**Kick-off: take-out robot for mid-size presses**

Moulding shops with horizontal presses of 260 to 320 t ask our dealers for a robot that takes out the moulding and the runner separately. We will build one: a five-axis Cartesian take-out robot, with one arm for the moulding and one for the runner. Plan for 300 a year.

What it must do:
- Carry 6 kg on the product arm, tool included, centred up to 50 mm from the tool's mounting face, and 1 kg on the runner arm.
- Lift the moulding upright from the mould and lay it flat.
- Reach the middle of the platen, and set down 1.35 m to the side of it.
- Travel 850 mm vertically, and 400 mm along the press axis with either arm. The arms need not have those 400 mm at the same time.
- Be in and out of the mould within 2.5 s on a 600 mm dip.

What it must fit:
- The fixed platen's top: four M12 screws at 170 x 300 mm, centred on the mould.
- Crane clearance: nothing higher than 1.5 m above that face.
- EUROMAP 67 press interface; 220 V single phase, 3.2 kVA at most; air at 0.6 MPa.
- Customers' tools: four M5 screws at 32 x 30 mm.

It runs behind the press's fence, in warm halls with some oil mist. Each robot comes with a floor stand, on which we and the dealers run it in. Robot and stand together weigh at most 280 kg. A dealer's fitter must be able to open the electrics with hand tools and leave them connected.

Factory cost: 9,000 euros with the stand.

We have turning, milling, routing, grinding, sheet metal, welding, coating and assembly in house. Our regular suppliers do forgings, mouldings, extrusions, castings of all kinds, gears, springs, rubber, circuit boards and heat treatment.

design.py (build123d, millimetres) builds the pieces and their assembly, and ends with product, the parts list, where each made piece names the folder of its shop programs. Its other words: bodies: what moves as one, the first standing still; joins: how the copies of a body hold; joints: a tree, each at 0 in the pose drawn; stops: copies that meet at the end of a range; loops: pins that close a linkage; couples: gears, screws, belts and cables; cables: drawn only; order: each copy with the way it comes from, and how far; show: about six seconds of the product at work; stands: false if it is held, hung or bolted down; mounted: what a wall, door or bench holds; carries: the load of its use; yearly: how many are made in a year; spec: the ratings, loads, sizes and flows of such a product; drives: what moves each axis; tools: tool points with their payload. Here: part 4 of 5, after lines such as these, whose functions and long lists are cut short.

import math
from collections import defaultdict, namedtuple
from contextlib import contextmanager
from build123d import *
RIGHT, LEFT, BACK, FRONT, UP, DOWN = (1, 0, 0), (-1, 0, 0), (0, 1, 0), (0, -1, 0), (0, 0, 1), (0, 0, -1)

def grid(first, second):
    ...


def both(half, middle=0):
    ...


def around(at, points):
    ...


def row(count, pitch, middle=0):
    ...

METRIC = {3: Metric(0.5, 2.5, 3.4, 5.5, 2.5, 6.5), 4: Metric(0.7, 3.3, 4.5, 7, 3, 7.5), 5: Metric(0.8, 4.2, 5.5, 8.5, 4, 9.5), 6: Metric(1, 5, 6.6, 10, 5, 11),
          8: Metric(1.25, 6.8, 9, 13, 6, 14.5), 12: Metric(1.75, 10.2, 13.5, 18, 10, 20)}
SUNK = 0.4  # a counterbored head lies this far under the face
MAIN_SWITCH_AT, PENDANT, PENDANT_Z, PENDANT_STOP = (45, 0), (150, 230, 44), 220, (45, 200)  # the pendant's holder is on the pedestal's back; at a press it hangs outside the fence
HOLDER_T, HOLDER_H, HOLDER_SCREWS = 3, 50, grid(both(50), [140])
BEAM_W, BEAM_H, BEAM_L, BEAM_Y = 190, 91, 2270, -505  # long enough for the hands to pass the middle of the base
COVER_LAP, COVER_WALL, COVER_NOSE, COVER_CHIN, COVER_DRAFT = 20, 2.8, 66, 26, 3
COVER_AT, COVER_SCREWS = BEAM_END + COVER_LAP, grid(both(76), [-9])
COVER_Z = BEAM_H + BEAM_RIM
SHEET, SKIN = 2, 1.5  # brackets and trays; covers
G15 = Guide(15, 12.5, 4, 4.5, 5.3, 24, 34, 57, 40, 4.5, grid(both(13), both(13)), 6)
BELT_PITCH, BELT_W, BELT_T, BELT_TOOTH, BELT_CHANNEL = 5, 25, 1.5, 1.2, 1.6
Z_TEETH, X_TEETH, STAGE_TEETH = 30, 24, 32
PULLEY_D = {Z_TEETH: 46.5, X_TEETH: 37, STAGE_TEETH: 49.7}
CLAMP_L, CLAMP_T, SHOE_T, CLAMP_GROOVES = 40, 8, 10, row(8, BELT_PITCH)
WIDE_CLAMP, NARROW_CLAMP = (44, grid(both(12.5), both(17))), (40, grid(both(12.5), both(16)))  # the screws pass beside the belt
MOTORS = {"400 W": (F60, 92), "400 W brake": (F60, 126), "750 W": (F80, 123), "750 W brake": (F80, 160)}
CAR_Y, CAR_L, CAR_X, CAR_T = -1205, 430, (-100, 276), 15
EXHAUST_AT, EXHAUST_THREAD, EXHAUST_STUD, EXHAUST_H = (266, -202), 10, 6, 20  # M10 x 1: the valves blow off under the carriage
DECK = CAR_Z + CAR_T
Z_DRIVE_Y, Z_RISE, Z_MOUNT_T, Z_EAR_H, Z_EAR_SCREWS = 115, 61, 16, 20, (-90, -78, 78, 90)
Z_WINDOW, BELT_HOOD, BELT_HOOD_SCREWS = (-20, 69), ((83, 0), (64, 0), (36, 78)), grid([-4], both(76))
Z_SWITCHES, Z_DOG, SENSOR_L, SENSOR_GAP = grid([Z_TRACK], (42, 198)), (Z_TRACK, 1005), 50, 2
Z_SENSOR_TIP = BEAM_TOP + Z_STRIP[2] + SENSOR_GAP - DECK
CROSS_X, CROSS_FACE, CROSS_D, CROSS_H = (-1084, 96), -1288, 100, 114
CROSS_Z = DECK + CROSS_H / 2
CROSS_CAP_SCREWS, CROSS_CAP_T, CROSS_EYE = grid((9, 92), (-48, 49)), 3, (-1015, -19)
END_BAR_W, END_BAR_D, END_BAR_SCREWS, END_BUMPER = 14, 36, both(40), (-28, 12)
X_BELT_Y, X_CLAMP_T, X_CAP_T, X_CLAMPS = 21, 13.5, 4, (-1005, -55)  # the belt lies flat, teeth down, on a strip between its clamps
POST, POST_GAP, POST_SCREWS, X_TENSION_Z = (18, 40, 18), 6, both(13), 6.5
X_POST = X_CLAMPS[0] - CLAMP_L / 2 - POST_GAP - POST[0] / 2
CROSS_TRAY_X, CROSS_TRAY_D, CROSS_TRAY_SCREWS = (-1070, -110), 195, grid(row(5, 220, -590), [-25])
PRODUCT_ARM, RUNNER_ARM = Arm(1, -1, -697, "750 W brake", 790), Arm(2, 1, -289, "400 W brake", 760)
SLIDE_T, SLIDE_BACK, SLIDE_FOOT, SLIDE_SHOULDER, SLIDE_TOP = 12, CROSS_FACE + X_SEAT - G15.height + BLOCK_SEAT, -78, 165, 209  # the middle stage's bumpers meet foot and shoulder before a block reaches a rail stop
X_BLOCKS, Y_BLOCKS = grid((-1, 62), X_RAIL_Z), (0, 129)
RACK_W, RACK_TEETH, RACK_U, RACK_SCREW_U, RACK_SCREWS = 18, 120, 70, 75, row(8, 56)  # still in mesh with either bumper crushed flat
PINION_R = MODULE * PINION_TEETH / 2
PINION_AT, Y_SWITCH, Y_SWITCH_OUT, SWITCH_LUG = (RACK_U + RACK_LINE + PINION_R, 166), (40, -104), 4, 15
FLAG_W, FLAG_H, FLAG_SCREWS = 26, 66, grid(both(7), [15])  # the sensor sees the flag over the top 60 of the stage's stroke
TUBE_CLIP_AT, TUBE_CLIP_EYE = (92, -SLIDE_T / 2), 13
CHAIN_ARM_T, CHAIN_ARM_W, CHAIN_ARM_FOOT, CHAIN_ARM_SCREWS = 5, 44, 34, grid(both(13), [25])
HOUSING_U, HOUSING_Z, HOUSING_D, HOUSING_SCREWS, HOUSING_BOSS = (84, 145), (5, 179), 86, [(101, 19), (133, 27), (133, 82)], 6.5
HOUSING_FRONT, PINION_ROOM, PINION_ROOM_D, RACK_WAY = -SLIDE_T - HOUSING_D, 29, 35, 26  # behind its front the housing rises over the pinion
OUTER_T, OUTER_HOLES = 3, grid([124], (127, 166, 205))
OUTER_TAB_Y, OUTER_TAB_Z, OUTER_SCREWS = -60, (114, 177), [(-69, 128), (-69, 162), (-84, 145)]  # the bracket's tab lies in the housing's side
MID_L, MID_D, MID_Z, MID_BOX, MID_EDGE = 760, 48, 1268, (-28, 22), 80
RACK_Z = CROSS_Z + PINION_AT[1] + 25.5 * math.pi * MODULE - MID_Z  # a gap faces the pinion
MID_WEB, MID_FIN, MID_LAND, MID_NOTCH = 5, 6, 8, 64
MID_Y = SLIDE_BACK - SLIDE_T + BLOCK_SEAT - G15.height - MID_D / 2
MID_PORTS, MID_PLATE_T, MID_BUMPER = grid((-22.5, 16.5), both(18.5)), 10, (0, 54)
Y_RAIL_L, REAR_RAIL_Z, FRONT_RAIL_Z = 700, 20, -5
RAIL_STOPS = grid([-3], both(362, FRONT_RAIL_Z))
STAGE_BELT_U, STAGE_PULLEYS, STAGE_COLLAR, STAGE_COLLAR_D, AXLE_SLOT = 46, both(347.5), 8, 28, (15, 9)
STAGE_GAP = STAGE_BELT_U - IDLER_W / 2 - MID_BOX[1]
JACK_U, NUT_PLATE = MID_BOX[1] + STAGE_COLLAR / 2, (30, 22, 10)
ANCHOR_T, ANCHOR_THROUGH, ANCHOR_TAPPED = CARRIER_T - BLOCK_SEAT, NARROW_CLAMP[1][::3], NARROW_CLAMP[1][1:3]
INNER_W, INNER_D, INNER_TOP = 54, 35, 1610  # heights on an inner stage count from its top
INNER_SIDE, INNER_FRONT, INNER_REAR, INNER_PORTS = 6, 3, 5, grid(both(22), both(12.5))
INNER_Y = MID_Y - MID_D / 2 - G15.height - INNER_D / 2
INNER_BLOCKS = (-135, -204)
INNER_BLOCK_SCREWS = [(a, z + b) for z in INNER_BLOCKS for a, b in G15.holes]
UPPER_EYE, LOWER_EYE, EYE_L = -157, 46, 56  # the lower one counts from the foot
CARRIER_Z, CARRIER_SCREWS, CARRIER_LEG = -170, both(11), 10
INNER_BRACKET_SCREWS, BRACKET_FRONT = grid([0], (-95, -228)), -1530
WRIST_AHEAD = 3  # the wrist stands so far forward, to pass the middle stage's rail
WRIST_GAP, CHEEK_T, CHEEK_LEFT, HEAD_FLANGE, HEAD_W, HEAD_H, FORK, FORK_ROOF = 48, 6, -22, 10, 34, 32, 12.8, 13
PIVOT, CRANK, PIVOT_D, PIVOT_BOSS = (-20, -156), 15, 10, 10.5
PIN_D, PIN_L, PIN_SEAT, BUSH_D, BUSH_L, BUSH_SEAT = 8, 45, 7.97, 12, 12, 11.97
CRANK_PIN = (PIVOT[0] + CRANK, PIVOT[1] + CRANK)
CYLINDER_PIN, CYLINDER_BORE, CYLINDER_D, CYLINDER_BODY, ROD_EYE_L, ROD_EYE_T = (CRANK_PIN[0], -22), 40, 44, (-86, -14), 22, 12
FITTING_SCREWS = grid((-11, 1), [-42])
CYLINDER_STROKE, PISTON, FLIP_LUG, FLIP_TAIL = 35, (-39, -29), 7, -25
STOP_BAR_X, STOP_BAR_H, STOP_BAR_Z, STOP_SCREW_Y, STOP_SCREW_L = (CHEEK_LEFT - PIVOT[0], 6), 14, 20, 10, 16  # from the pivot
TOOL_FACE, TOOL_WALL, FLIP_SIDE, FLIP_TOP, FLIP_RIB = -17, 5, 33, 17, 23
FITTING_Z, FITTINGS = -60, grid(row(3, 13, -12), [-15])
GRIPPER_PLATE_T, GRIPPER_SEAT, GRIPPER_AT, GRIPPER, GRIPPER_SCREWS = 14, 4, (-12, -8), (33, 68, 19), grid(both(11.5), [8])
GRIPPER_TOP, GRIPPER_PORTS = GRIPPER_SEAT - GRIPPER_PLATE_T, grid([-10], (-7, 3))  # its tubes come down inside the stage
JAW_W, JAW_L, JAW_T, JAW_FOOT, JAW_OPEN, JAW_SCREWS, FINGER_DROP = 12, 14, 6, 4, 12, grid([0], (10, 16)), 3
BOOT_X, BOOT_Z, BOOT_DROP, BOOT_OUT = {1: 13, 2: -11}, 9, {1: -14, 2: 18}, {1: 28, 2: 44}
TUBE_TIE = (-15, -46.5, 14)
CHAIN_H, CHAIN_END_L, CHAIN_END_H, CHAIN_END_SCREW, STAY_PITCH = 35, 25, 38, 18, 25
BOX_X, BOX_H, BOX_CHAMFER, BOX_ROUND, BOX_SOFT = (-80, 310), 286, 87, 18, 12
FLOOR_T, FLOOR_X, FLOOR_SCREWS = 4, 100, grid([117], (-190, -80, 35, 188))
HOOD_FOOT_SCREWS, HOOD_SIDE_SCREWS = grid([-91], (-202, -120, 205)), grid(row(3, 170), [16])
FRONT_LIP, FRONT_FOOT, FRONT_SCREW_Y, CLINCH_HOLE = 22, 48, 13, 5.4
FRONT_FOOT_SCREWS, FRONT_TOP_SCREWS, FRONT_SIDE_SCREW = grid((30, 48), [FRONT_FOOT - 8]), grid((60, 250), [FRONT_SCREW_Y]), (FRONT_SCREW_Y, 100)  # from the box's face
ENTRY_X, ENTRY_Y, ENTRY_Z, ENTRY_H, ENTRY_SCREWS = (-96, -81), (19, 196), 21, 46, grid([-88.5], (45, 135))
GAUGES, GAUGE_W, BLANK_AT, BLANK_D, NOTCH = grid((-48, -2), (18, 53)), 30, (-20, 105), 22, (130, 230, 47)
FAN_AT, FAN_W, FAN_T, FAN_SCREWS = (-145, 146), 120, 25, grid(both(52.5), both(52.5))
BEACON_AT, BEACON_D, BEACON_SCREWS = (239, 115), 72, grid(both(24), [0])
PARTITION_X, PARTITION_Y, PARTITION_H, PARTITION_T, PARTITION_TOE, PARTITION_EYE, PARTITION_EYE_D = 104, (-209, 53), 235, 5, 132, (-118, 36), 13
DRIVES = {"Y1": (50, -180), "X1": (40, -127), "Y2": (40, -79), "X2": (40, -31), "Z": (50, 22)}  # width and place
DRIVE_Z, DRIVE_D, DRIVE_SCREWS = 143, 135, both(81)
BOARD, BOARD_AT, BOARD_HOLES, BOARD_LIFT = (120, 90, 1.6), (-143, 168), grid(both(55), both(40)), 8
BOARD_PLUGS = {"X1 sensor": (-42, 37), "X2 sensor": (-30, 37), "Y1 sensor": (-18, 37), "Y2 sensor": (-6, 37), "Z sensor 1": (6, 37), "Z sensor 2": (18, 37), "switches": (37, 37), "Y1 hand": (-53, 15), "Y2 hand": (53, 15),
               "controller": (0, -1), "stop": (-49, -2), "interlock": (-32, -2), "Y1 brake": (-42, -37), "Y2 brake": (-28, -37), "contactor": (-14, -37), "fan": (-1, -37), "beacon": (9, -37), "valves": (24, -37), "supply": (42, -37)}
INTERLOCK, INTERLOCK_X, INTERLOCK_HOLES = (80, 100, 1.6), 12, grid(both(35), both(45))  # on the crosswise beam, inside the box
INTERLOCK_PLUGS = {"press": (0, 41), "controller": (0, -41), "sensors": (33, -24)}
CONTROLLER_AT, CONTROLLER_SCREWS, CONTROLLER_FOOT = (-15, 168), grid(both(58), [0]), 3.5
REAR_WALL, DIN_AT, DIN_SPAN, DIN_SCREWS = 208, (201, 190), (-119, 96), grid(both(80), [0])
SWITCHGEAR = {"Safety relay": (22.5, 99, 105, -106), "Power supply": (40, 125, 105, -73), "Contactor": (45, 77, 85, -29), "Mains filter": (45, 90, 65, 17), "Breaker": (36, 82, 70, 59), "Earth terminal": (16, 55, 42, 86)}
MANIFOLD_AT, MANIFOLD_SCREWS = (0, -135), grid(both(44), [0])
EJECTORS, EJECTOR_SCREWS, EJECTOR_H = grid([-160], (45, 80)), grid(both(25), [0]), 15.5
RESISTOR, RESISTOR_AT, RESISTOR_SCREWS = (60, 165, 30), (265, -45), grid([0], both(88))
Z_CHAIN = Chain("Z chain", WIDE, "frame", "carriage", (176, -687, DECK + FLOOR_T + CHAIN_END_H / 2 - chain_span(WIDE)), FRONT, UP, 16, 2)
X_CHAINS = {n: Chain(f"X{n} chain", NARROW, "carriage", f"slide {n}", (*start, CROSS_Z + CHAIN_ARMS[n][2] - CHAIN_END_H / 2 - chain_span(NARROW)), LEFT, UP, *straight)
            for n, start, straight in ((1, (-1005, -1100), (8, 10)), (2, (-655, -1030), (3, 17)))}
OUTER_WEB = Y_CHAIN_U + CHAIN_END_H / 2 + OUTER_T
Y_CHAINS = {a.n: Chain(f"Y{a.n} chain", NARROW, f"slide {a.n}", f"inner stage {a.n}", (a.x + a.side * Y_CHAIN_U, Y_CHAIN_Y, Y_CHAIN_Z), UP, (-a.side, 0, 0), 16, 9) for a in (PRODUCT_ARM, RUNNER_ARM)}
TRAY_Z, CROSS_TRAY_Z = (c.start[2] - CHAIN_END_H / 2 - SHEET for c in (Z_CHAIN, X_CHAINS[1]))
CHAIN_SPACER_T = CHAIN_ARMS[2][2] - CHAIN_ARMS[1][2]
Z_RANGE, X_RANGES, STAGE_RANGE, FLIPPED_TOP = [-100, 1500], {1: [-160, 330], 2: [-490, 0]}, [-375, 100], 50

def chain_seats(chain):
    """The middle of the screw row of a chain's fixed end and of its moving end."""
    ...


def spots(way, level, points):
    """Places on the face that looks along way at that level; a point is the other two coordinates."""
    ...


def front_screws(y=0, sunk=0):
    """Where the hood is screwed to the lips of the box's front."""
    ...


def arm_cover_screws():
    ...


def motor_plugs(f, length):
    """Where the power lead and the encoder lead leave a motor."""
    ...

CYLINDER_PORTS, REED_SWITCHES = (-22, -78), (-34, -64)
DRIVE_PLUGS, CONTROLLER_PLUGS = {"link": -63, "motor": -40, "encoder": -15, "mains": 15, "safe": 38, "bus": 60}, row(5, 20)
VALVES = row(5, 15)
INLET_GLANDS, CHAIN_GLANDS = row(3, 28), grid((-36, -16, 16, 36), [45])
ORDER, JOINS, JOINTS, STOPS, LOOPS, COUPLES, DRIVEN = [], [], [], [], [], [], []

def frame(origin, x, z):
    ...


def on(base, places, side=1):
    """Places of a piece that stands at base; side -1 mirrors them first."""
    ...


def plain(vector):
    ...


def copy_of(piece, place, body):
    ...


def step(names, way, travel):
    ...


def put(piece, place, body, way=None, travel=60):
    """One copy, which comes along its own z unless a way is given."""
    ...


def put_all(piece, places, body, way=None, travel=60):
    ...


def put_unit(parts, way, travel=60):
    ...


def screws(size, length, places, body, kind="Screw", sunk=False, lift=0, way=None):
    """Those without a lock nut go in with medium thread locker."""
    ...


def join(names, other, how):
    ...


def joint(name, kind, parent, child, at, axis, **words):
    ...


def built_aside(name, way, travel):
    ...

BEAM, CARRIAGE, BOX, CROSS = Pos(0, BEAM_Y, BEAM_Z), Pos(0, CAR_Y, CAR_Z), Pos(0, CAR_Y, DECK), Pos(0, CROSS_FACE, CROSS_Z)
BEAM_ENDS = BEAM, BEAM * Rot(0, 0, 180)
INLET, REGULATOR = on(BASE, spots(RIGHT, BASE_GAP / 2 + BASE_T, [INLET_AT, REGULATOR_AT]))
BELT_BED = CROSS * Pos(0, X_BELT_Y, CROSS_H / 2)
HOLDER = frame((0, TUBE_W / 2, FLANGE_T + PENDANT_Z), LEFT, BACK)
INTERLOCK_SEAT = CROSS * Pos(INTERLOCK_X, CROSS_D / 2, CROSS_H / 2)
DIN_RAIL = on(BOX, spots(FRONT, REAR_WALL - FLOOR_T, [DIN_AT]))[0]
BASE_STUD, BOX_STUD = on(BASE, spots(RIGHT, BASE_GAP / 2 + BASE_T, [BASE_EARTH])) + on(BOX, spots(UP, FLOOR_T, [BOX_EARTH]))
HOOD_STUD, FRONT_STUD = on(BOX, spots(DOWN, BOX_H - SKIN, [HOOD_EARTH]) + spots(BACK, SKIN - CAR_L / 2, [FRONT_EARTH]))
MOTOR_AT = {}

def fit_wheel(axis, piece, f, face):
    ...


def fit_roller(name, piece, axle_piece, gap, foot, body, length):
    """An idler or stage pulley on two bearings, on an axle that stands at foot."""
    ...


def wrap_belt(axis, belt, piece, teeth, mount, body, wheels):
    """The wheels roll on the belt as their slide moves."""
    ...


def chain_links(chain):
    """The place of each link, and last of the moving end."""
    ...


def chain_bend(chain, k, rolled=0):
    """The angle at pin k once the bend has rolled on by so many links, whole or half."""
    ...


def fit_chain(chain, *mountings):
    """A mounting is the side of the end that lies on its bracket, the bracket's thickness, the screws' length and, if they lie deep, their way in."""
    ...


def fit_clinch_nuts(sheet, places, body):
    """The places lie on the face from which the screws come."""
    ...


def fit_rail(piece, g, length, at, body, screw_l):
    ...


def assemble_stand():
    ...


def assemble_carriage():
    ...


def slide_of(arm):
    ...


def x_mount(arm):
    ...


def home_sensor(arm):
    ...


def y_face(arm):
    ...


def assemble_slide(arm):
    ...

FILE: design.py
def assemble_crosswise():
    body = "carriage"
    wheels = {arm: assemble_slide(arm) for arm in (RUNNER_ARM, PRODUCT_ARM)}
    bar = CROSS * Pos(CROSS_X[0], 0, 0)
    put("End bar", bar, body, FRONT)
    screws(5, 25, on(bar, spots(FRONT, -16, grid([END_BAR_W / 2], END_BAR_SCREWS))), body)
    put_all("Bumper", on(bar, spots(RIGHT, END_BAR_W, [END_BUMPER])), body, travel=20)
    put("Beam end plate", bar, body, LEFT)
    screws(4, 10, on(bar, spots(LEFT, -CROSS_CAP_T, CROSS_CAP_SCREWS)), body, "Button screw")
    tip, root = (BELT_BED * Pos(x, 0, X_CLAMP_T) for x in X_CLAMPS)
    put("X belt clamp", tip, body)
    put("X root clamp", root, body)
    belt = copy_of("X belt", BELT_BED * Pos(sum(X_CLAMPS) / 2, 0, X_CLAMP_T), body)
    step([belt] + [wrap_belt(f"X{arm.n}", belt, "X belt wrap", X_TEETH, x_mount(arm), f"slide {arm.n}", wheels[arm]) for arm in wheels], "threaded", 0)
    for clamp in root, tip:
        put("X belt cap", clamp * Pos(0, 0, BELT_T), body)
        screws(4, 25, on(clamp, spots(UP, BELT_T + X_CAP_T, NARROW_CLAMP[1])), body, "Button screw")
    post = BELT_BED * Pos(X_POST, 0, 0)
    put("X belt post", post, body)
    screws(5, 20, on(post, spots(UP, POST[2], grid([0], POST_SCREWS))), body, sunk=True)
    put_all("Thin nut M6", on(tip, spots(LEFT, -CLAMP_L / 2, [(0, X_TENSION_Z - X_CLAMP_T)])), body, UP)
    screws(6, 40, on(post, spots(LEFT, -POST[0] / 2, [(0, X_TENSION_Z)])), body)
    tray = CROSS * Pos(0, CROSS_D, 0)
    put("Crosswise tray", tray, body, BACK)
    screws(5, 10, on(tray, spots(BACK, SHEET, CROSS_TRAY_SCREWS)), body)


def assemble_arm(arm):
    n, side, out = arm.n, arm.side, Vector(arm.side, 0, 0)
    carrier, body, inner_body = f"slide {n}", f"middle stage {n}", f"inner stage {n}"
    slide, mid, inner = slide_of(arm), Pos(arm.x, MID_Y, MID_Z), Pos(arm.x, INNER_Y, INNER_TOP)
    at = lambda base, way, level, points: on(base, spots(way, level, points), side)
    over = Rot(0, 90 - 90 * side, 0)  # turns a piece that is alike at both ends to the arm's side
    run = PULLEY_D[STAGE_TEETH] / 2 - 0.05
    rear = frame((arm.x + side * STAGE_BELT_U, MID_Y + run, CROSS_Z), UP, BACK)
    front = frame((arm.x + side * STAGE_BELT_U, MID_Y - run, INNER_TOP + CARRIER_Z), (0, 0, -side), FRONT)
    joint(f"Y{n}", "slide", carrier, body, (arm.x, MID_Y + MID_D / 2 + 6, CROSS_Z), UP, range=STAGE_RANGE)
    joint(f"Y{n} inner", "slide", body, inner_body, (arm.x, MID_Y - MID_D / 2 - 6, INNER_TOP + CARRIER_Z), UP, range=STAGE_RANGE)

    def fit_plate(end):
        place = mid * Rot(0, 90 - 90 * end, 0) * Pos(0, 0, MID_L / 2)
        put("Right stage plate" if side == end else "Left stage plate", place, body)
        screws(5, 16, on(place, spots(UP, MID_PLATE_T, MID_PORTS), side * end), body, sunk=True)
        screws(4, 35, on(place, spots(UP, MID_PLATE_T, [(JACK_U, 0)]), side * end), body)
        put_all("Bumper", on(place, spots(DOWN, 0, [MID_BUMPER])), body, travel=20)

    with built_aside(body, UP, 450):
        put(f"Y{n} middle stage", mid, body)
        fit_rail("Y rail", G15, Y_RAIL_L, mid * frame((0, MID_D / 2, REAR_RAIL_Z), UP, BACK), body, 16)
        fit_rail("Y rail", G15, Y_RAIL_L, mid * frame((0, -MID_D / 2, FRONT_RAIL_Z), UP, FRONT), body, 16)
        for z in INNER_BLOCKS[::-1]:
            put("Guide block", inner * frame((0, INNER_D / 2 + G15.height, z), UP, FRONT), inner_body, UP, 300)
        stops = at(mid, FRONT, -MID_D / 2, RAIL_STOPS)
        put_all("Rail stop", stops, body)
        screws(4, 12, stops, body, lift=4)
        for z, way, name in zip(STAGE_PULLEYS, (DOWN, UP), (f"Y{n} lower pulley", f"Y{n} upper pulley")):
            foot = mid * frame((side * MID_BOX[1], 0, z), way, out)
            put("Nut plate", foot * Pos(0, 0, -MID_WEB - NUT_PLATE[2]), body, way)
            fit_roller(name, "Stage pulley", "Stage axle", STAGE_GAP, foot, body, 50)
        put("Stage belt clamp", rear, carrier)
        put("Stage belt clamp", front, inner_body)
        put("Doubling belt", mid * Pos(side * STAGE_BELT_U, 0, 0), body, "wound")  # it is endless, and is slipped over the slackened pulleys
        put("Belt anchor", rear, carrier)
        screws(4, 16, on(rear, spots(DOWN, -CLAMP_T, ANCHOR_TAPPED)), carrier)
        put("Belt carrier", front, inner_body)
        screws(4, 16, on(front, spots(DOWN, -CLAMP_T, NARROW_CLAMP[1])), inner_body)
        rack_at = mid * Pos(0, MID_D / 2, RACK_Z) * over * Pos(RACK_U, 0, 0)
        rack = put("Rack", rack_at, body, BACK)
        screws(4, 20, on(rack_at, spots(BACK, RACK_W, grid([RACK_SCREW_U - RACK_U], RACK_SCREWS))), body, sunk=True)
        fit_plate(1)
    fit_plate(-1)
    flag = mid * Pos(side * Y_SWITCH[0], 0, -MID_L / 2 - MID_PLATE_T)
    put("Arm flag", flag, body, DOWN, 90)
    screws(4, 10, on(flag, spots(DOWN, -SHEET, FLAG_SCREWS)), body, "Button screw")
    pinion = fit_wheel(f"Y{n}", f"Y{n} pinion", MOTORS[arm.motor][0], y_face(arm))
    COUPLES[:0] = [{"follows": f"Y{n} wheel", "drive": f"Y{n}", "ratio": side * math.degrees(1 / PINION_R), "between": [pinion, rack]},
                   {"follows": f"Y{n} inner", "drive": f"Y{n}", "ratio": 1, "cable": True}]
    screws(4, 40, on(rear, spots(DOWN, -CLAMP_T, ANCHOR_THROUGH)), carrier)
    put(f"Y{n} inner stage", inner, inner_body, FRONT)
    put_all("Screw M4x10", at(inner, FRONT, INNER_D / 2 - INNER_REAR, INNER_BLOCK_SCREWS), inner_body)
    screws(5, 16, at(inner, RIGHT, INNER_W / 2 + CARRIER_LEG, around((0, CARRIER_Z), grid([0], CARRIER_SCREWS))), inner_body)
    for piece, z in ("Upper grommet", UPPER_EYE), ("Lower grommet", LOWER_EYE - arm.inner_l):
        join([put(piece, inner * Pos(0, -INNER_D / 2, z), inner_body, FRONT, 10)], f"Y{n} inner stage-1", "snap")
    put("Inner cap", inner, inner_body)
    screws(5, 12, at(inner, UP, SHEET, INNER_PORTS), inner_body, "Button screw")
    put(f"Y{n} inner bracket", inner, inner_body, -out)
    screws(5, 8, at(inner, LEFT, -INNER_W / 2 - SHEET, INNER_BRACKET_SCREWS), inner_body, "Button screw")
    put("Arm cover", mid * over, body, FRONT, 130)
    for places in arm_cover_screws():
        screws(4, 10, on(mid * over, places), body, "Button screw")
    put(f"Y{n} slide housing", slide, carrier, [Vector(0, -1, 0), out * 70])
    screws(6, 90, at(slide, FRONT, HOUSING_FRONT, HOUSING_SCREWS), carrier, sunk=True)
    put(f"Y{n} outer bracket", slide, carrier, out)
    screws(4, 10, at(slide, RIGHT, OUTER_WEB, OUTER_SCREWS), carrier, "Countersunk screw")


def foot_of(arm):
    return Pos(arm.x, INNER_Y, INNER_TOP - arm.inner_l)


WRIST = foot_of(PRODUCT_ARM) * Pos(0, -WRIST_AHEAD, 0)


def assemble_wrist():
    body, foot, face = "inner stage 1", WRIST, WRIST_GAP / 2 + CHEEK_T
    at = lambda way, level, points: on(foot, spots(way, level, points))
    pivot, crank, top = (foot * Pos(x, 0, z) for x, z in (PIVOT, CRANK_PIN, CYLINDER_PIN))
    casting = put("Wrist body", foot, body, DOWN)
    for side, ports in (-1, INNER_PORTS[:2]), (1, INNER_PORTS[2:]):
        screws(5, 20, at(DOWN, -HEAD_FLANGE, around((0, WRIST_AHEAD), ports)), body, way=[Vector(0, 0, -27), Vector(side * 40, 0, 0)])
    for angle, way, tip, y in (0, LEFT, FLIP_LUG, -STOP_SCREW_Y), (90, RIGHT, TOOL_FACE + TOOL_WALL, STOP_SCREW_Y):
        screw, = screws(6, STOP_SCREW_L, on(pivot, spots(way, tip, [(y, STOP_BAR_Z)])), body, "Set screw", lift=STOP_SCREW_L)
        put_all("Thin nut M6", on(pivot, spots(LEFT, STOP_BAR_X[0], [(y, STOP_BAR_Z)])), body, travel=14)
        STOPS.append({"joint": "wrist", "at": angle, "between": ["Flip plate-1", screw]})
    with built_aside("wrist drive", [Vector(0, 0, -3), Vector(80, 0, 0)], 0):
        by = put_unit([("Wrist cylinder", top, "wrist cylinder"), ("Piston rod", top, "piston rod")], DOWN)
        put("Rod eye", crank, "piston rod", DOWN)
        plate = put("Flip plate", pivot, "flip plate", DOWN)
        join(put_all("Dowel 8x45", at(BACK, -PIN_L / 2, [CRANK_PIN]), "flip plate", FRONT), plate, "press")
        for way in FRONT, BACK:
            join(put_all("Bush", at(way, way[1] * (WRIST_GAP / 2 - BUSH_L - 0.5), [PIVOT]), "flip plate"), plate, "press")
    join(put_all("Dowel 8x45", at(BACK, -PIN_L / 2, [CYLINDER_PIN]), body, FRONT), casting, "press")
    put_all("Pivot pin", at(BACK, -face, [PIVOT]), body, FRONT, 80)
    put_all("E-clip", at(BACK, face + 0.22, [PIVOT]), body, LEFT, 20)
    put("Fitting bracket", foot * Pos(0, -face, 0), body, FRONT)
    screws(4, 8, at(FRONT, -face - SHEET, FITTING_SCREWS), body, "Button screw")
    put_all("Push-in fitting", at(UP, FITTING_Z + SHEET, around((0, -face), FITTINGS)), body, travel=14)
    put_all("Thin nut M6", at(DOWN, FITTING_Z, around((0, -face), FITTINGS)), body, travel=14)
    put("Tool plug", foot_of(PRODUCT_ARM) * Pos(BOOT_X[1], -INNER_D / 2, BOOT_Z), body, FRONT)
    put("Cable tie", foot_of(PRODUCT_ARM) * Pos(*TUBE_TIE), body, "tied")
    joint("wrist", "hinge", body, "flip plate", pivot.position, BACK, range=[0, 90])
    joint("cylinder swing", "hinge", body, "wrist cylinder", top.position, BACK, range=[-4, 0.5])
    joint("piston", "slide", "wrist cylinder", "piston rod", (top * Pos(0, 0, -50)).position, DOWN, range=[0, 2 * CRANK])
    LOOPS.append({"between": ["piston rod", "flip plate"], "at": plain(crank.position), "axis": BACK})
    DRIVEN.append({"joint": "wrist", "by": by, "rated": 11, "peak": 15, "speed": 180})  # 754 N at 0.6 MPa, on a lever of 15 at the ends and 21 midway


def assemble_gripper():
    body, foot = "inner stage 2", foot_of(RUNNER_ARM)
    at = foot * Pos(*GRIPPER_AT, GRIPPER_TOP - GRIPPER[2])
    put("Gripper plate", foot, body, DOWN)
    screws(5, 16, on(foot, spots(DOWN, GRIPPER_TOP, INNER_PORTS)), body, sunk=True)
    fingers = {name: at * Rot(0, 0, turn) * Pos(0, JAW_OPEN, 0) for name, turn in (("rear jaw", 0), ("front jaw", 180))}
    case, *moving = put_unit([("Gripper", at, body)] + [("Finger", place, name) for name, place in fingers.items()], DOWN)
    screws(4, 20, on(at, spots(DOWN, 0, GRIPPER_SCREWS)), body, sunk=True)
    for (name, place), finger in zip(fingers.items(), moving):
        put("Jaw", place * Pos(0, 0, -FINGER_DROP), name, DOWN)
        screws(3, 8, on(place, spots(DOWN, -FINGER_DROP - JAW_FOOT, JAW_SCREWS)), name)
        joint(name, "slide", body, name, place.position, -Plane(place).y_dir, range=[0, JAW_OPEN])
        DRIVEN.append({"joint": name, "by": [case, finger], "rated": 48, "peak": 58, "speed": 60})  # one valve works both fingers, and a pinion inside keeps them in step
    put("Gripper plug", foot * Pos(BOOT_X[2], -INNER_D / 2, BOOT_Z), body, FRONT)


def assemble_chains():
    put("Box floor", BOX, "carriage", RIGHT, 230)
    screws(5, 12, on(BOX, spots(UP, FLOOR_T, FLOOR_SCREWS[3:])), "carriage")
    fit_chain(Z_CHAIN, (-1, SHEET, 10), (1, FLOOR_T, 12, Vector(0, 0, -CAR_T - 45)))
    seat = chain_seats(X_CHAINS[2])[0]
    put("Chain spacer", Pos(seat.X, seat.Y, CROSS_TRAY_Z + SHEET), "carriage")
    for arm, under in (PRODUCT_ARM, (SHEET, 10)), (RUNNER_ARM, (SHEET + CHAIN_SPACER_T, 30)):
        fit_chain(X_CHAINS[arm.n], (-1, *under), (-1, CHAIN_ARM_T, 16))
        fit_chain(Y_CHAINS[arm.n], (-1, OUTER_T, 12), (-1, SHEET, 10))


def on_partition(way, points):
    return [BOX * frame((PARTITION_X - PARTITION_T * (way is LEFT), *p), (0, way[0], 0), way) for p in points]


def assemble_box():
    body = "carriage"

    def fit(piece, at, points, size, length, foot):
        put(piece, at, body)
        screws(size, length, on(at, spots(UP, foot, points)), body)

    fit("Belt hood", BOX * Pos(0, Z_DRIVE_Y, 0), BELT_HOOD_SCREWS, 4, 8, SKIN)
    put("Earth stud", BOX_STUD, body)
    put("Top-hat rail", DIN_RAIL, body)
    screws(4, 6, on(DIN_RAIL, spots(UP, 1, DIN_SCREWS)), body, "Button screw")
    join([put(name, DIN_RAIL * Pos(size[3], 0, 0), body, travel=20) for name, size in SWITCHGEAR.items()], "Top-hat rail-1", "snap")
    fit("Braking resistor", BOX * Pos(*RESISTOR_AT, FLOOR_T), RESISTOR_SCREWS, 4, 6, 2)
    partition = put("Partition", BOX, body)
    join(put_all("Tube grommet", on_partition(LEFT, [PARTITION_EYE]), body, travel=12), partition, "snap")
    put_all("Screw M5x16", on(BOX, spots(UP, FLOOR_T + PARTITION_T, FLOOR_SCREWS[:3])), body, travel=PARTITION_H + 20)
    for width, y in DRIVES.values():
        fit("Servo drive 750 W" if width == 50 else "Servo drive 400 W", on_partition(RIGHT, [(y, DRIVE_Z)])[0], grid([0], DRIVE_SCREWS), 4, 8, 4)
    fit("Controller", on_partition(LEFT, [CONTROLLER_AT])[0], CONTROLLER_SCREWS, 4, 8, CONTROLLER_FOOT)
    for at in on_partition(LEFT, EJECTORS):
        fit("Vacuum ejector", at, EJECTOR_SCREWS, 4, 20, EJECTOR_H)
    board = on_partition(LEFT, [BOARD_AT])[0]
    put_all("Board spacer", on(board, spots(UP, 0, BOARD_HOLES)), body)
    put("IO board", board * Pos(0, 0, BOARD_LIFT), body)
    put_all("Screw M3x6", on(board, spots(UP, BOARD_LIFT + BOARD[2], BOARD_HOLES)), body)
    put_all("Board spacer", on(INTERLOCK_SEAT, spots(UP, 0, INTERLOCK_HOLES)), body)
    fit("Interlock board", INTERLOCK_SEAT * Pos(0, 0, BOARD_LIFT), INTERLOCK_HOLES, 3, 6, INTERLOCK[2])
    fit("Valve manifold", BOX * Pos(*MANIFOLD_AT, 0), MANIFOLD_SCREWS, 5, 12, 4)
    put("Exhaust union", BOX * Pos(*EXHAUST_AT, 0), body, travel=20)
    outlet = on(CARRIAGE, spots(DOWN, 0, [EXHAUST_AT]))[0]
    put_unit([("Silencer", outlet, body), ("Silencer cap", outlet, body)], DOWN, 20)
    put("Cable entry", BOX, body)
    screws(5, 50, on(BOX, spots(UP, ENTRY_H, ENTRY_SCREWS)), body, sunk=True)
    face = BOX * Pos(0, -CAR_L / 2, 0)
    with built_aside("box front", [Vector(0, -FRONT_FOOT, 0), Vector(0, 0, 300)], 0):
        front = put("Box front", face, body)
        fit_clinch_nuts(front, on(face, front_screws(sunk=SKIN)), body)
        join([put("Weld stud", FRONT_STUD, body)], front, "weld")
        for at in on(BOX, spots(FRONT, -CAR_L / 2, GAUGES)):
            join(put_unit([("Pressure switch", at, body), ("Switch display", at, body)], FRONT)[:1], front, "snap")
        join(put_all("Blanking plug", on(BOX, spots(FRONT, -CAR_L / 2, [BLANK_AT])), body), front, "snap")
    put_all("Screw M5x10", on(face, spots(UP, SKIN, FRONT_FOOT_SCREWS)), body, travel=BOX_H + 20)
    with built_aside("hood", UP, 320):
        hood = put("Hood", BOX, body)
        join([put("Box back", BOX * Pos(0, CAR_L / 2 - SKIN, 0), body, BACK), put("Weld stud", HOOD_STUD, body)], hood, "weld")
        fan, beacon = on(BOX, spots(RIGHT, BOX_X[1], [FAN_AT]) + spots(UP, BOX_H, [BEACON_AT]))
        put("Fan", fan * Pos(0, 0, -SKIN), body, LEFT)
        fit("Fan guard", fan, FAN_SCREWS, 4, 16, 4 - SUNK)
        inside = fan * Pos(0, 0, -SKIN - FAN_T) * Rot(180, 0, 0)
        put("Inner fan guard", inside, body)
        screws(4, 10, on(inside, spots(UP, 1, FAN_SCREWS)), body, "Button screw")
        put_unit([("Beacon base", beacon, body), ("Beacon lens", beacon, body)], UP)
        screws(4, 10, on(beacon, spots(DOWN, -SKIN, BEACON_SCREWS)), body, "Button screw")
    screws(5, 10, on(BOX, spots(UP, SKIN, HOOD_FOOT_SCREWS)), body)
    for at in on(BOX, spots(RIGHT, BOX_X[1], HOOD_SIDE_SCREWS)) + on(face, front_screws()):
        screws(4, 6, [at], body, "Button screw")


def assemble_end_covers():
    for end in BEAM_ENDS:
        at = end * Pos(0, COVER_AT, 0)
        put_all("Cover spacer", on(at, spots(UP, BEAM_H, COVER_SCREWS)), "frame")
        put("End cover", at, "frame", -Plane(at).y_dir)
        screws(5, 12, on(at, spots(UP, COVER_Z + COVER_WALL, COVER_SCREWS)), "frame", "Button screw")


assemble_stand()
assemble_carriage()
assemble_crosswise()
assemble_arm(RUNNER_ARM)
assemble_arm(PRODUCT_ARM)
assemble_wrist()
assemble_gripper()
assemble_chains()
assemble_box()
assemble_end_covers()


# ---------------------------------------------------------------- cables and tubes
# Rails: 220 V AC, 16 A: main switch on the inlet box > mains cable > breaker C16 > filter > contactor > five servo drives; its earth goes to studs on the base and on the box's floor, front and hood.
#        310 V DC: the links of all five drives are joined. Above 380 V the Y1 drive's chopper puts the braking resistor across them: 3.6 kW, against 2.4 kW when both arms brake; about 130 W over a cycle.
#        24 V DC, 5 A: filter > power supply > safety relay, controller and IO board (fuse 2.5 A) > interlock board, brakes, valves, sensors, fan, beacon and contactor coil.
#        Air, 0.6 MPa: supply hose > filter regulator > hose > manifold > wrist, gripper, tool air and two ejectors; the manifold's exhaust > tube > silencer under the carriage.
# Z motor (750 W) and its encoder: Z drive, by two leads inside the box.
# X1, X2 motors (400 W) and encoders: X1, X2 drives, by a power and an encoder lead each through their crosswise chain.
# Y1 (750 W), Y2 (400 W) motors and encoders: Y1, Y2 drives, likewise; their brakes: relays K1, K2 of the IO board, by two cores of the power lead.
# Each power lead has an earth core, which earths the motor with its reducer and slide.
# Z sensors: IO board inputs, inside the box. X home and arm-up sensors: IO board inputs, through the crosswise chains. All are normally open, so a cut lead reads as not safe.
# Wrist, gripper and tool sensors: IO board inputs, by the hand cable through both chains of the arm. Pressure switches: IO board inputs.
# Valves and beacon: IO board outputs; the valves stay live in a stop, so that nothing is dropped. Fan: 24 V from the IO board.
# Stop button: on the pendant. Two of its four contacts, with those of the press's stop and gate, reach the safety relay by the stop cable. That tells the controller at once, and all drives brake under power;
#        after 0.5 s it takes their torque off (safe inputs) and cuts the feed of the contactor and of both brakes. It closes again only on the pendant's reset key, and only if the contactor has dropped.
#        The other two are dry and stop the press: pendant lead > terminals in the inlet box > press cable, pins A1/C1 and A2/C2 of EUROMAP 67.
#        Without mains each drive shorts its motor's windings, which brakes Z and X and helps the arms' brakes.
# Press (EUROMAP 67): press cable > inlet box > traverse chain > interlock board. Its contact for "mould area free" is closed by the sensors alone: both arms up, or the carriage outside the press.
# The leads to the hood (earth, fan, beacon) are about 1 m long and lie folded under its roof, so that they stay plugged in while it stands on the traverse beam.

CABLES = []
POWER, ENCODER, SIGNAL, TUBE, EARTH = "black rubber", "#45454a rubber", "grey rubber", "#d0243a plastic", "green plastic"
BEND = 3.6  # diameters


def lay(body, d, *corners):
    """The points of a cable that follows a line with rounded corners."""
    corners = [Vector(c) for c in corners]
    ways = [(b - a).normalized() for a, b in zip(corners, corners[1:])]
    points = [(corners[0], ways[0])]
    for corner, a, b in zip(corners[1:], ways, ways[1:]):
        reach = BEND * d * math.tan(math.radians(a.get_angle(b) / 2))
        points += [(corner - a * reach, a), (corner + b * reach, b)] if reach > 1 else [(corner, b)]
    return [[body, plain(p), plain(way)] for p, way in points + [(corners[-1], ways[-1])]]


def cable(d, finish, *stretches):
    CABLES.append({"d": d, "finish": finish, "through": [point for stretch in stretches for point in stretch]})


def in_box(d, finish, *corners):
    cable(d, finish, lay("carriage", d, *corners))


def lane(chain, aside, inward):
    """A way through a chain's links, with the points where it enters and leaves."""
    *links, last = chain_links(chain)
    at = lambda link, x: (link * Pos(x, aside * sum(Plane(link).y_dir), inward)).position
    return at(links[0], -CHAIN_END_L), [[f"{chain.name} {k}", plain(at(link, chain.size.pitch / 2)), plain(Plane(link).x_dir)] for k, link in enumerate(links)], at(last, CHAIN_END_L)


def point(place, *local):
    return (place * Pos(*local)).position


def drive_plug(axis, kind):
    return point(on_partition(RIGHT, [(DRIVES[axis][1], DRIVE_Z)])[0], 0, DRIVE_PLUGS[kind], DRIVE_D + 10)


def motor_plug(axis, kind):
    place, motor = MOTOR_AT[axis]
    return point(place, *motor_plugs(*MOTORS[motor])[kind == "encoder"])


def terminal(name, way, aside=0, out=30):
    _, height, _, x = SWITCHGEAR[name]
    return point(DIN_RAIL, x + aside, way * height / 2, out)


def board_plug(name):
    return point(on_partition(LEFT, [BOARD_AT])[0], *BOARD_PLUGS[name], BOARD_LIFT + BOARD[2])


def from_board(name, x):
    plug = board_plug(name)
    return plug, Vector(x, plug.Y, plug.Z)


def interlock_plug(name):
    return point(INTERLOCK_SEAT, *INTERLOCK_PLUGS[name], BOARD_LIFT + INTERLOCK[2])


def controller_plug(k):
    return point(on_partition(LEFT, [CONTROLLER_AT])[0], CONTROLLER_PLUGS[k], 27, 34)


def valve_port(valve, port):
    return point(BOX * Pos(*MANIFOLD_AT, 0), VALVES[valve], -20 + 15 * port, 48)


def ejector_port(k, x):
    return point(on_partition(LEFT, EJECTORS)[k], x, 0, EJECTOR_H)


TRUNK_X, TRUNK_Y, RISER_Y, DROP_X, DOOR_Z = 276, CAR_Y + 81, CAR_Y + 59, -45, DECK + ENTRY_Z  # the looms in the box
LANES = row(4, 7.6)

def wire_supply():
    """Mains, signals and air: from the floor to the base, and through the traverse chain into the box."""
    left, middle, right, air = *(point(INLET, x, -68, 40) for x in INLET_GLANDS), point(REGULATOR, 25, 0, 32)
    cable(10, POWER, lay("frame", 30, left, left - (0, 0, 60), (205, -278, 470), (232, -270, 170), (290, -205, 5), (364, -365, 5), (434, -511, 5)))
    cable(12, POWER, lay("frame", 30, middle, middle - (0, 0, 50), (280, -250, 500), (308, -250, 260), (292, -250, 105)))  # to the press
    cable(10, ENCODER, lay("frame", 20, air, air + (0, 90, 0), (380, 70, 640), (430, 40, 380), (300, 40, 70), (321, -39, 6)))  # air supply
    pendant = point(HOLDER, 0, 0, HOLDER_T + PENDANT[2] / 2)
    cable(8, POWER, lay("frame", 8, right, (right.X, right.Y, 600), (right.X, 240, 600), (right.X, 240, 90), (pendant.X, pendant.Y, 90), pendant))  # 5 m long at a press
    breaker, plug, inlet, outlet = terminal("Breaker", -1), controller_plug(0), point(BOX * Pos(*MANIFOLD_AT, 0), 38, -14, 12), point(REGULATOR, -25, 0, 32)
    relay, press = terminal("Safety relay", -1, out=60), interlock_plug("press")
    mains, signals, stop, interlock = ([at, at - (0, 50, 0)] for at in (point(INLET, -98, *gland) for gland in CHAIN_GLANDS))
    for d, finish, aside, head, level, tail in (
            (10, POWER, 22, mains, 106, [(breaker.X + 18, RISER_Y, DECK + 106), (breaker.X, breaker.Y, DECK + 106), breaker]),
            (8, SIGNAL, 11.5, signals, 245, [(8, RISER_Y, DECK + 245), (8, plug.Y, plug.Z), plug]),
            (7, SIGNAL, 2, stop, 106, [(relay.X, relay.Y, DECK + 106), relay]),
            (10, SIGNAL, -9, interlock, 195, [(press.X, RISER_Y + 30, DECK + 195), (press.X, press.Y, DECK + 195), press]),
            (10, POWER, -21, [outlet, outlet - (0, 40, 0), outlet + (70, -130, 45)], 128, [(60, RISER_Y, DECK + 128), (60, inlet.Y, DECK + 128), inlet + (44, 0, 0), inlet])):
        enters, links, leaves = lane(Z_CHAIN, aside, 0)
        cable(d, finish, lay("frame", d, *head, enters + (0, 130, 0), enters), links, lay("carriage", d, leaves, (leaves.X, RISER_Y, leaves.Z), (leaves.X, RISER_Y, DECK + level), *tail))


def wire_box():
    def bridge(a, b, z):
        in_box(4, POWER, a, (a.X, a.Y, z), (b.X, b.Y, z), b)

    bridge(terminal("Breaker", 1), terminal("Mains filter", 1), DECK + 256)
    bridge(terminal("Mains filter", -1), terminal("Contactor", -1), DECK + 126)
    bridge(terminal("Mains filter", -1, out=15), terminal("Power supply", -1, out=15), DECK + 108)
    in_box(4, EARTH, terminal("Earth terminal", -1, out=18), point(BOX_STUD, 0, 0, 12))
    low, high, front, hood = terminal("Earth terminal", -1, 6, 24), terminal("Earth terminal", 1, out=18), point(FRONT_STUD, 0, 0, 12), point(HOOD_STUD, 0, 0, 12)
    in_box(4, EARTH, low, (low.X, low.Y, front.Z), front)
    in_box(4, EARTH, high, (high.X, high.Y, hood.Z - 10), (high.X + 10, CAR_Y - 120, hood.Z), *[(hood.X - x, CAR_Y + y, hood.Z) for x, y in ((84, -120), (84, 35), (52, 35), (52, -85), (20, -85))], hood)
    cable(4, EARTH, lay("frame", 4, point(INLET, 80, -25, 12), point(BASE_STUD, -2, 0, 10)))
    for k, axis in enumerate(DRIVES):
        mains, bus, feed, plug = drive_plug(axis, "mains"), drive_plug(axis, "bus"), terminal("Contactor", 1, 14 - 7 * k, 50), controller_plug(1)
        x = TRUNK_X + 2 - 3 * k
        in_box(4.5, POWER, feed, (feed.X, feed.Y, DECK + 250), (x, TRUNK_Y, DECK + 250), (x, mains.Y, DECK + 250), (x, mains.Y, mains.Z), mains)
        in_box(3, SIGNAL, plug, plug - (14, 0, 0), (plug.X - 14, plug.Y, DECK + 244), (bus.X + 12, bus.Y, DECK + 244), bus + (12, 0, 0), bus)
    for kind, d, finish in ("motor", 7, POWER), ("encoder", 6, ENCODER):
        plug, end = drive_plug("Z", kind), motor_plug("Z", kind)
        in_box(d, finish, plug, (TRUNK_X + 15, plug.Y, plug.Z), (TRUNK_X + 15, end.Y, end.Z + 30), end + (0, 0, 30), end)
    for kind, d, finish in ("link", 5, POWER), ("safe", 3, SIGNAL):
        plugs = [drive_plug(axis, kind) for axis in DRIVES]
        for a, b in zip(plugs, plugs[1:]):
            in_box(d, finish, a + (0, 4, 0), a + (BEND * d + 1, 4, 0), b + (BEND * d + 1, -4, 0), b - (0, 4, 0))
    plug, feed = drive_plug("Z", "safe") + (0, 4, 0), terminal("Safety relay", 1, 5, 90)
    in_box(3, SIGNAL, feed, feed + (0, 0, 30), (plug.X + 12, RISER_Y, feed.Z + 30), plug + (12, 0, 0), plug)
    bridge(terminal("Safety relay", 1, out=30), terminal("Power supply", 1, 5), DECK + 270)
    bridge(terminal("Safety relay", -1, out=30), terminal("Contactor", -1, -12, 45), DECK + 116)  # the contactor's mirror contact
    feed, (plug, out) = terminal("Safety relay", 1, -5, 70), from_board("stop", 56)
    in_box(4, SIGNAL, plug, out, (out.X, out.Y, feed.Z + 35), feed + (0, 0, 35), feed)
    for name, plug in ("sensors", board_plug("interlock")), ("controller", controller_plug(4)):
        end = interlock_plug(name)
        in_box(4, SIGNAL, plug, (end.X, plug.Y, plug.Z), (end.X, end.Y, plug.Z - 20), end)
    plug, end = drive_plug("Y1", "link") - (0, 4, 0), point(BOX, RESISTOR_AT[0], RESISTOR_AT[1] - RESISTOR[1] / 2, FLOOR_T + RESISTOR[2] / 2)
    in_box(4, POWER, plug, (end.X, plug.Y, plug.Z), (end.X, plug.Y, end.Z), end)  # braking resistor
    for aside, end in (-8, controller_plug(2)), (8, board_plug("supply")):
        feed = terminal("Power supply", 1, aside, 70)
        in_box(4, SIGNAL, feed, feed + (0, 0, 18), (45, end.Y, feed.Z + 18), (45, end.Y, end.Z), end)
    plug = controller_plug(3)
    in_box(4, SIGNAL, *from_board("controller", 50), (50, plug.Y, plug.Z), plug)
    fan, beacon, coil = point(BOX, BOX_X[1] - 14, FAN_AT[0], FAN_AT[1] + FAN_W / 2), point(BOX, *BEACON_AT, BOX_H - 8), terminal("Contactor", 1, out=18)
    fold = lambda y, z: [(x, CAR_Y + y + 18 * k, DECK + z) for k in range(3) for x in (100, 260)[::1 - k % 2 * 2]]  # spare length for the hood's leads
    for name, *tail in (("fan", *fold(24, 278), (fan.X, fan.Y, DECK + 278), fan),
                        ("beacon", *fold(-165, 266), (beacon.X, beacon.Y, DECK + 260), beacon), ("contactor", (coil.X, TRUNK_Y, DECK + 260), (coil.X, coil.Y, DECK + 260), coil),
                        *[(f"{axis} brake", (plug.X + 12, plug.Y, DECK + 260), plug + (12, 0, 0), plug) for axis in ("Y1", "Y2") for plug in [drive_plug(axis, "motor") + (0, 8, 0)]]):
        plug, out = from_board(name, 66)
        for finish, aside in zip(("red plastic", "black plastic"), both(1.2)):
            in_box(2, finish, *[Vector(c) + (0, aside, 0) for c in (plug, out, (out.X, out.Y, DECK + 260), *tail)])
    for k, at in enumerate(Z_SWITCHES, 1):
        end, (plug, out) = point(BOX, *at, Z_SENSOR_TIP + SENSOR_L), from_board(f"Z sensor {k}", 36)
        in_box(3, SIGNAL, plug, out, (end.X, end.Y, out.Z), end)
    for k in range(len(VALVES)):
        end = valve_port(k, 0) + (0, 37, 18)
        in_box(2.5, SIGNAL, *from_board("valves", 70), (end.X, end.Y, board_plug("valves").Z), end)
    for k, (x, z) in enumerate(GAUGES):
        back, (plug, out) = point(BOX, x, 28 - CAR_L / 2, z), from_board("switches", 70)
        in_box(2.5, SIGNAL, plug, out, (back.X + 8, back.Y + 10, out.Z), back + (8, 10, 0), back + (8, 0, 0))
        if k < len(EJECTORS):  # the two vacuum circuits
            head = [tapping := ejector_port(k, 16), (back.X, tapping.Y + 4, tapping.Z + 15)]
        elif k == len(EJECTORS):  # the manifold's supply
            head = [point(BOX, x, MANIFOLD_AT[1] - 27, z)]
        else:  # tool air
            head = [tapping := valve_port(2, 1), tapping + (0, 0, 45), (back.X, back.Y + 15, tapping.Z + 45)]
        in_box(4, TUBE, *head, back + (0, 15, 0), back)
    for k in range(len(EJECTORS)):
        port, end = valve_port(3 + k, 0), ejector_port(1 - k, 2)
        in_box(4, TUBE, port, port + (0, 0, 32), (end.X - 20, end.Y, port.Z + 32), *[end - (20, 0, 0)] * k, end)
    (y, z), over = PARTITION_EYE, EXHAUST_H + 30
    in_box(8, TUBE, *[point(BOX, *c) for c in ((38, y, 12), (50, y, 12), (86, y, z), (226, y, z), (226, EXHAUST_AT[1] + 40, over), (*EXHAUST_AT, over), (*EXHAUST_AT, EXHAUST_H))])


def wire_arm(arm, tubes, tails):
    """From the box through the crosswise chain to the slide; tubes and hand cable go on through the upright chain and down inside the inner stage."""
    n, slide, inner, foot = arm.n, f"slide {arm.n}", f"inner stage {arm.n}", foot_of(arm)
    x_of, free = lambda u: arm.x + arm.side * u, [(a, b) for b in (8, -8, 0) for a in LANES]

    def to_slide(d, head, tail):
        """head(a, b): the corners up to the drop in the box; tail(rise): those on the slide, after the turn upward."""
        a, b = free.pop(0)
        enters, links, leaves = lane(X_CHAINS[n], a, b)
        corners, rise = head(a, b), leaves + (38 + b, 0, 0)
        drop = (DROP_X - b, enters.Y, Vector(corners[-1]).Z), (DROP_X - b, enters.Y, DOOR_Z + b), (-130, enters.Y, DOOR_Z + b), (-260, enters.Y, enters.Z)
        return lay("carriage", d, *corners, *drop, enters) + links + lay(slide, d, leaves, rise, *tail(rise))

    for axis in f"X{n}", f"Y{n}":
        for kind, d, finish in ("motor", 7, POWER), ("encoder", 6, ENCODER):
            plug, end = drive_plug(axis, kind), motor_plug(axis, kind)
            z, level = end.Z + 32, DECK + 132 + 9 * n + 18 * (kind == "encoder")
            cable(d, finish, to_slide(d, lambda a, b: [plug, (TRUNK_X, plug.Y, plug.Z), (TRUNK_X, TRUNK_Y + a, level), (80, TRUNK_Y + a, level)],
                                      lambda rise: [end - (30, 0, 0), end] if axis == "X1" else [(rise.X, rise.Y, z), (end.X, end.Y, z), end]))
    board = lambda name: lambda a, b: [*from_board(name, 10 + a), (10 + a, RISER_Y, board_plug(name).Z)]
    home, up = point(home_sensor(arm), 0, 0, SENSOR_L), Vector(x_of(Y_SWITCH[0]), SLIDE_BACK + 12, CROSS_Z + Y_SWITCH[1])
    over, behind, between = CROSS_Z + SLIDE_TOP + TUBE_CLIP_EYE, SLIDE_BACK + 4, x_of((X_BLOCKS[0][0] + X_BLOCKS[-1][0]) / 2)  # the arm-up sensor's lead goes down beside the reducer and between the blocks
    cable(3, SIGNAL, to_slide(3, board(f"X{n} sensor"), lambda rise: [(rise.X, rise.Y, home.Z + 30), home + (0, 0, 30), home]))
    cable(3, SIGNAL, to_slide(3, board(f"Y{n} sensor"), lambda rise: [(rise.X, rise.Y, over), (x_of(96), CROSS_FACE + 90, over), (x_of(62), behind, over), (x_of(62), behind, CROSS_Z + 110),
                                                                     (between, behind, CROSS_Z + 75), (between, behind, up.Z + 36), up + (0, 18, 18), up + (0, 18, 0), up]))
    for k, ((aside, inward), tail, *swinging) in enumerate(tails):
        enters, links, leaves = lane(Y_CHAINS[n], aside, inward)
        level, upper, lower = enters.Z - 26 - aside, INNER_TOP + UPPER_EYE + aside, foot.position.Z + LOWER_EYE + 12 - aside
        head = board(f"Y{n} hand") if k == 0 else lambda a, b: [*tubes[k - 1], (tubes[k - 1][-1].X, tubes[k - 1][-1].Y, DECK + 180 + b), (a - 10, RISER_Y, DECK + 180 + b)]
        d, finish = (5, SIGNAL) if k == 0 else (6, TUBE)
        cable(d, finish, to_slide(d, head, lambda rise: [(rise.X, rise.Y, over - aside), *[(enters.X, y, over - aside) for y in (CROSS_FACE + 90, SLIDE_BACK - 55)],
                                                         (enters.X, enters.Y + 60, level), (enters.X, enters.Y, level), enters]), links,
              lay(inner, d, leaves, (leaves.X, leaves.Y, upper), (leaves.X, INNER_Y - 2 + aside, upper), (leaves.X, INNER_Y - 2 + aside, lower), *[point(foot, x, y, lower - foot.position.Z if z is None else z) for x, y, z in tail]))
        CABLES[-1]["through"][-1][:1] = swinging or [inner]
    x, r, middle = x_of(STAGE_BELT_U), (PULLEY_D[STAGE_TEETH] + BELT_T) / 2, f"middle stage {n}"
    for z, way in zip(STAGE_PULLEYS, (-1, 1)):  # the steel cords of the doubling belt
        cable(0.6, "steel", [[slide, [x, MID_Y + r, CROSS_Z + way * CLAMP_L / 2], [0, 0, way]], [middle, [x, MID_Y + r, MID_Z + z], [0, 0, way]], [middle, [x, MID_Y, MID_Z + z + way * r], FRONT],
                             [middle, [x, MID_Y - r, MID_Z + z], [0, 0, -way]], [inner, [x, MID_Y - r, INNER_TOP + CARRIER_Z + way * CLAMP_L / 2], [0, 0, -way]]])


def wire_hands():
    """The ends count from the foot of the inner stage; None is the height at which a line leaves its opening."""
    y, top = FITTINGS[0][1] - WRIST_GAP / 2 - CHEEK_T - WRIST_AHEAD, FITTING_Z + SHEET + 16
    ports = [(CYLINDER_PIN[0] + CYLINDER_D / 2 + 4, -4.5 - WRIST_AHEAD, CYLINDER_PIN[1] + z) for z in CYLINDER_PORTS]
    boots = {a.n: Vector(BOOT_X[a.n], -INNER_D / 2 - BOOT_OUT[a.n], BOOT_Z - BOOT_DROP[a.n]) for a in (PRODUCT_ARM, RUNNER_ARM)}
    to_boot = lambda n: [(boots[n].X, boots[n].Y, None), tuple(boots[n] + (0, 0, 20))]
    vacuum = [[ejector_port(k, -12), ejector_port(k, -12) - (40 - 10 * k, 0, 0)] for k in range(len(EJECTORS))]
    wire_arm(PRODUCT_ARM, [*vacuum, [valve_port(2, 0)], [valve_port(0, 0)], [valve_port(0, 1)]],
             [((-4, 0), to_boot(1)), *[(at, [(x / 2 - 9, -54, None), (x / 2 - 9, y, 8), (x, y, -25), (x, y, top)]) for at, (x, _) in zip(((-4, 11), (4, 11), (-4, 5)), FITTINGS)],
              *[(at, [(-9, -50, None), (-8, -40, -4), *[(x, -40, -34)] * k, (x + 4, -44, z), (x, side, z)], "wrist cylinder") for k, (at, (x, side, z)) in enumerate(zip(((4, 5), (4, -1)), ports))]])
    wire_arm(RUNNER_ARM, [[valve_port(1, 0)], [valve_port(1, 1)]],
             [((-4, 0), to_boot(2)), *[(at, [(0, y, 40), (x, y, 12), (x, y, GRIPPER_TOP)]) for at, (x, y) in zip(((-4, 8), (4, 8)), GRIPPER_PORTS)]])
    hand, runner = foot_of(PRODUCT_ARM), foot_of(RUNNER_ARM)
    for z in REED_SWITCHES:
        x, z = CYLINDER_PIN[0] - 8, CYLINDER_PIN[1] + z + 8
        cable(2, SIGNAL, [["wrist cylinder", plain(point(WRIST, x, -22.4, z)), LEFT]],
              lay("inner stage 1", 2, *[point(hand, *c) for c in ((-17, -25, z), (-29, -25, z), (-29, -25, -28), (-29, -37, -15), (0, -37, -15), (6, -43, -15), boots[1] + (-2, 2, -24))]))
    cable(2, SIGNAL, lay("inner stage 2", 2, *[point(runner, *c) for c in ((-22, -38, GRIPPER_TOP - GRIPPER[2]), (-22, -38, -41), (-12, -58, -41), boots[2] + (0, 3.5, -24))]))  # grip sensor
    for n, finish, *corners in ((1, "#d8a8b0 plastic", (0, 0, -36), (28, 0, -76), (50, 0, -56), (50, 0, -30), (30, 0, -18), (14, 4, -36), (30, 4, -70), (54, 4, -69)),  # leads for the sensors of the customer's tools
                                (2, "white plastic", (-4, 0, -32), (-36, 0, -62), (-62, 0, -109), (-87, 0, -168)), (2, TUBE, (-4, 2, -32), (-32, 2, -64), (-59, 2, -77)), (2, POWER, (-4, -2, -32), (-32, -2, -64), (-60, -2, -109))):
        *way, last, end = [point(hand if n == 1 else runner, *(boots[n] + c)) for c in ((0, 0, -24), *corners)]
        cable(2.5, finish, lay(f"inner stage {n}", 4, *way, last, end))
        if finish not in (TUBE, POWER):  # a black sleeve on its end
            cable(3.5, POWER, lay(f"inner stage {n}", 4, end + (last - end).normalized() * 14, end))


wire_supply()
wire_box()
wire_hands()

# ---------------------------------------------------------------- one take-out cycle

ROLLS = {chain.name.split()[0]: (chain, gain * chain.size.pitch, gain * STAY_PITCH) for chains, gain in (([Z_CHAIN, *X_CHAINS.values()], -2), (Y_CHAINS.values(), 1)) for chain in chains}  # travel that rolls a chain on by one link, and by one stay
CYCLE = [({"Y1": FLIPPED_TOP, "Y2": 100, "wrist": 90}, 0.5),  # arms up, tool upright
         ({"Z": 1400}, 1.3),  # in over the mould
         ({"Y1": -250, "Y2": -250}, 0.6),  # down between the platens
         ({"X1": -150, "X2": -300}, 0.5),  # forward to part and runner
         ({"front jaw": 9, "rear jaw": 9}, 0.2),
         ({"X1": 0, "X2": -200}, 0.3),  # strip
         ({"Y1": FLIPPED_TOP, "Y2": 100}, 0.6),
         ({"Z": 0}, 1.3),  # out to the belt
         ({"Y1": 0, "Y2": 0, "X1": 0, "X2": 0, "wrist": 0}, 0.6),
         ({"front jaw": 0, "rear jaw": 0}, 0.2)]


def show():
    now, steps = defaultdict(int), []
    for goal, seconds in CYCLE:
        count = max(abs((to - now[name]) // ROLLS[name][2]) if name in ROLLS else 1 for name, to in goal.items())
        slow = [min(k + 0.5, count - k - 0.5, 4) ** -0.5 for k in range(count)]
        for k in range(count):
            move = {}
            for name, to in goal.items():
                if name not in ROLLS:
                    move[name] = now[name] = now[name] + (to - now[name]) / (count - k)
                elif to != now[name]:
                    chain, link, stay = ROLLS[name]
                    before = now[name] / link
                    move[name] = now[name] = now[name] + int(math.copysign(stay, to - now[name]))
                    for pin in range(chain.first + chain.size.bent + chain.last - 1):
                        if (angle := chain_bend(chain, pin, now[name] / link)) != chain_bend(chain, pin, before):
                            move[f"{chain.name} {pin}"] = round(angle - chain_bend(chain, pin), 2)
            steps.append({"move": move, "seconds": round(seconds * slow[k] / sum(slow), 3), "steady": True})
    return steps


# ---------------------------------------------------------------- parts list

WHITE, ALUMINIUM, EXTRUDED, CAST, SHEET_ALLOY, STEEL, SHEET_STEEL = "white paint", "aluminium 6061-T6", "aluminium 6063-T6", "aluminium A356", "aluminium 5052-H32", "mild steel S235", "steel DC01"
MADE = [(STEEL, "#54494a paint", ["Pedestal foot", "Pedestal tube", "Pedestal top"]),
        (STEEL, WHITE, ["Base foot", "Base side", "Base web", "Base top"]),
        ("structural steel S355", WHITE, ["Tray arm", "Y1 inner bracket", "Y2 inner bracket"]),
        (STEEL, "blackened steel", ["Carriage plate", "Absorber holder"]),
        (EXTRUDED, WHITE, ["Traverse beam", "Crosswise beam", "Y1 middle stage", "Y2 middle stage", "Y1 inner stage", "Y2 inner stage"]),
        (CAST, WHITE, ["Y1 slide", "Y2 slide", "Y1 slide housing", "Y2 slide housing", "X1 motor bracket", "X2 motor bracket"]),
        (CAST, "#8fa398 paint", ["Wrist body"]),
        (SHEET_STEEL, WHITE, ["Traverse tray", "Crosswise tray", "Hood", "Box front", "Box back", "Arm cover", "Inner cap", "Belt hood", "Arm flag"]),
        (SHEET_ALLOY, WHITE, ["X1 chain arm", "X2 chain arm", "Y1 outer bracket", "Y2 outer bracket"]),
        (SHEET_ALLOY, "aluminium", ["Box floor", "Partition", "X belt cap"]),
        (STEEL, "zinc steel", ["Nut plate", "Sensor strip"]),
        ("brass C260", "brass", ["Fitting bracket"]),
        (ALUMINIUM, WHITE, ["Stop block", "Tension block", "Root bracket", "End bar", "Beam end plate", "X belt post", "Right stage plate", "Left stage plate"]),
        (ALUMINIUM, "aluminium", ["Z belt clamp", "Z belt shoe", "X belt clamp", "X root clamp", "Stage belt clamp", "Belt anchor", "Belt carrier", "Z motor mount", "Chain spacer",
                                  "Z pulley", "X pulley", "Idler", "Stage pulley", "Pulley flange", "Flip plate", "Gripper plate"]),
        ("acetal (POM)", "#55555a plastic", ["X belt strip"]),
        ("steel C45", "blackened steel", ["Y1 pinion", "Y2 pinion", "Rack", "Idler axle", "Stage axle", "Bearing spacer", "Jaw"]),
        ("stainless steel 420", "stainless steel", ["Pivot pin"]),
        ("phosphor bronze", "bronze", ["Rod eye"]),
        ("ABS", "white plastic", ["End cover"]),
        ("FR4", "green plastic", ["IO board", "Interlock board"])]


def threads(places, size, depth, male=False, pitch=None):
    return [{"male": male, "d": size, "pitch": pitch or METRIC[size].pitch, "from": plain(p.position), "to": plain((p * Pos(0, 0, -depth)).position)} for p in places]


def stud(size, length, way=UP, level=0, pitch=None):
    return threads(spots(way, level, [(0, 0)]), size, length, True, pitch)


def bought(name, material, finish, grams, tapped=()):
    return {"bought": name, "material": material, "finish": finish, "grams": grams, **({"threads": tapped} if tapped else {})}


HARD, BLACK, GREY = "bearing steel 100Cr6", "black plastic", "light grey plastic"
GUIDE_20, GUIDE_15 = "linear ball guide HGH20CA", "linear ball guide EGH15CA"
Z_BELT, X_BELT = "open timing belt 25 AT5 x 2335, polyurethane with high-flex steel cords", "open timing belt 25 AT5 x 1090, polyurethane with high-flex steel cords"
CYLINDER = "air cylinder, bore 40, stroke 35, with rear eye, adjustable air cushions, flow controls and two reed sensors"
AIR_GRIPPER = "low-profile parallel gripper, twin-piston air cylinder, bore 12, stroke 24, ported on top, with grip sensor"
GAUGE, BEACON, INLET_BOX = "digital pressure and vacuum sensor 30 x 30, 24 V 1 W", "LED beacon 24 V 2 W", "terminal box IP54 for 220 V mains supply, with glands and lockable main switch 20 A"
HAND_UNIT = "teach pendant 24 V 5 W, with two-channel emergency stop switch of four break contacts, reset key and 5 m lead"
ABSORBER = "hydraulic safety shock absorber M20 x 1.5, stroke 40, 180 J, with return spring"
SILENCER = "exhaust silencer M10 x 1"
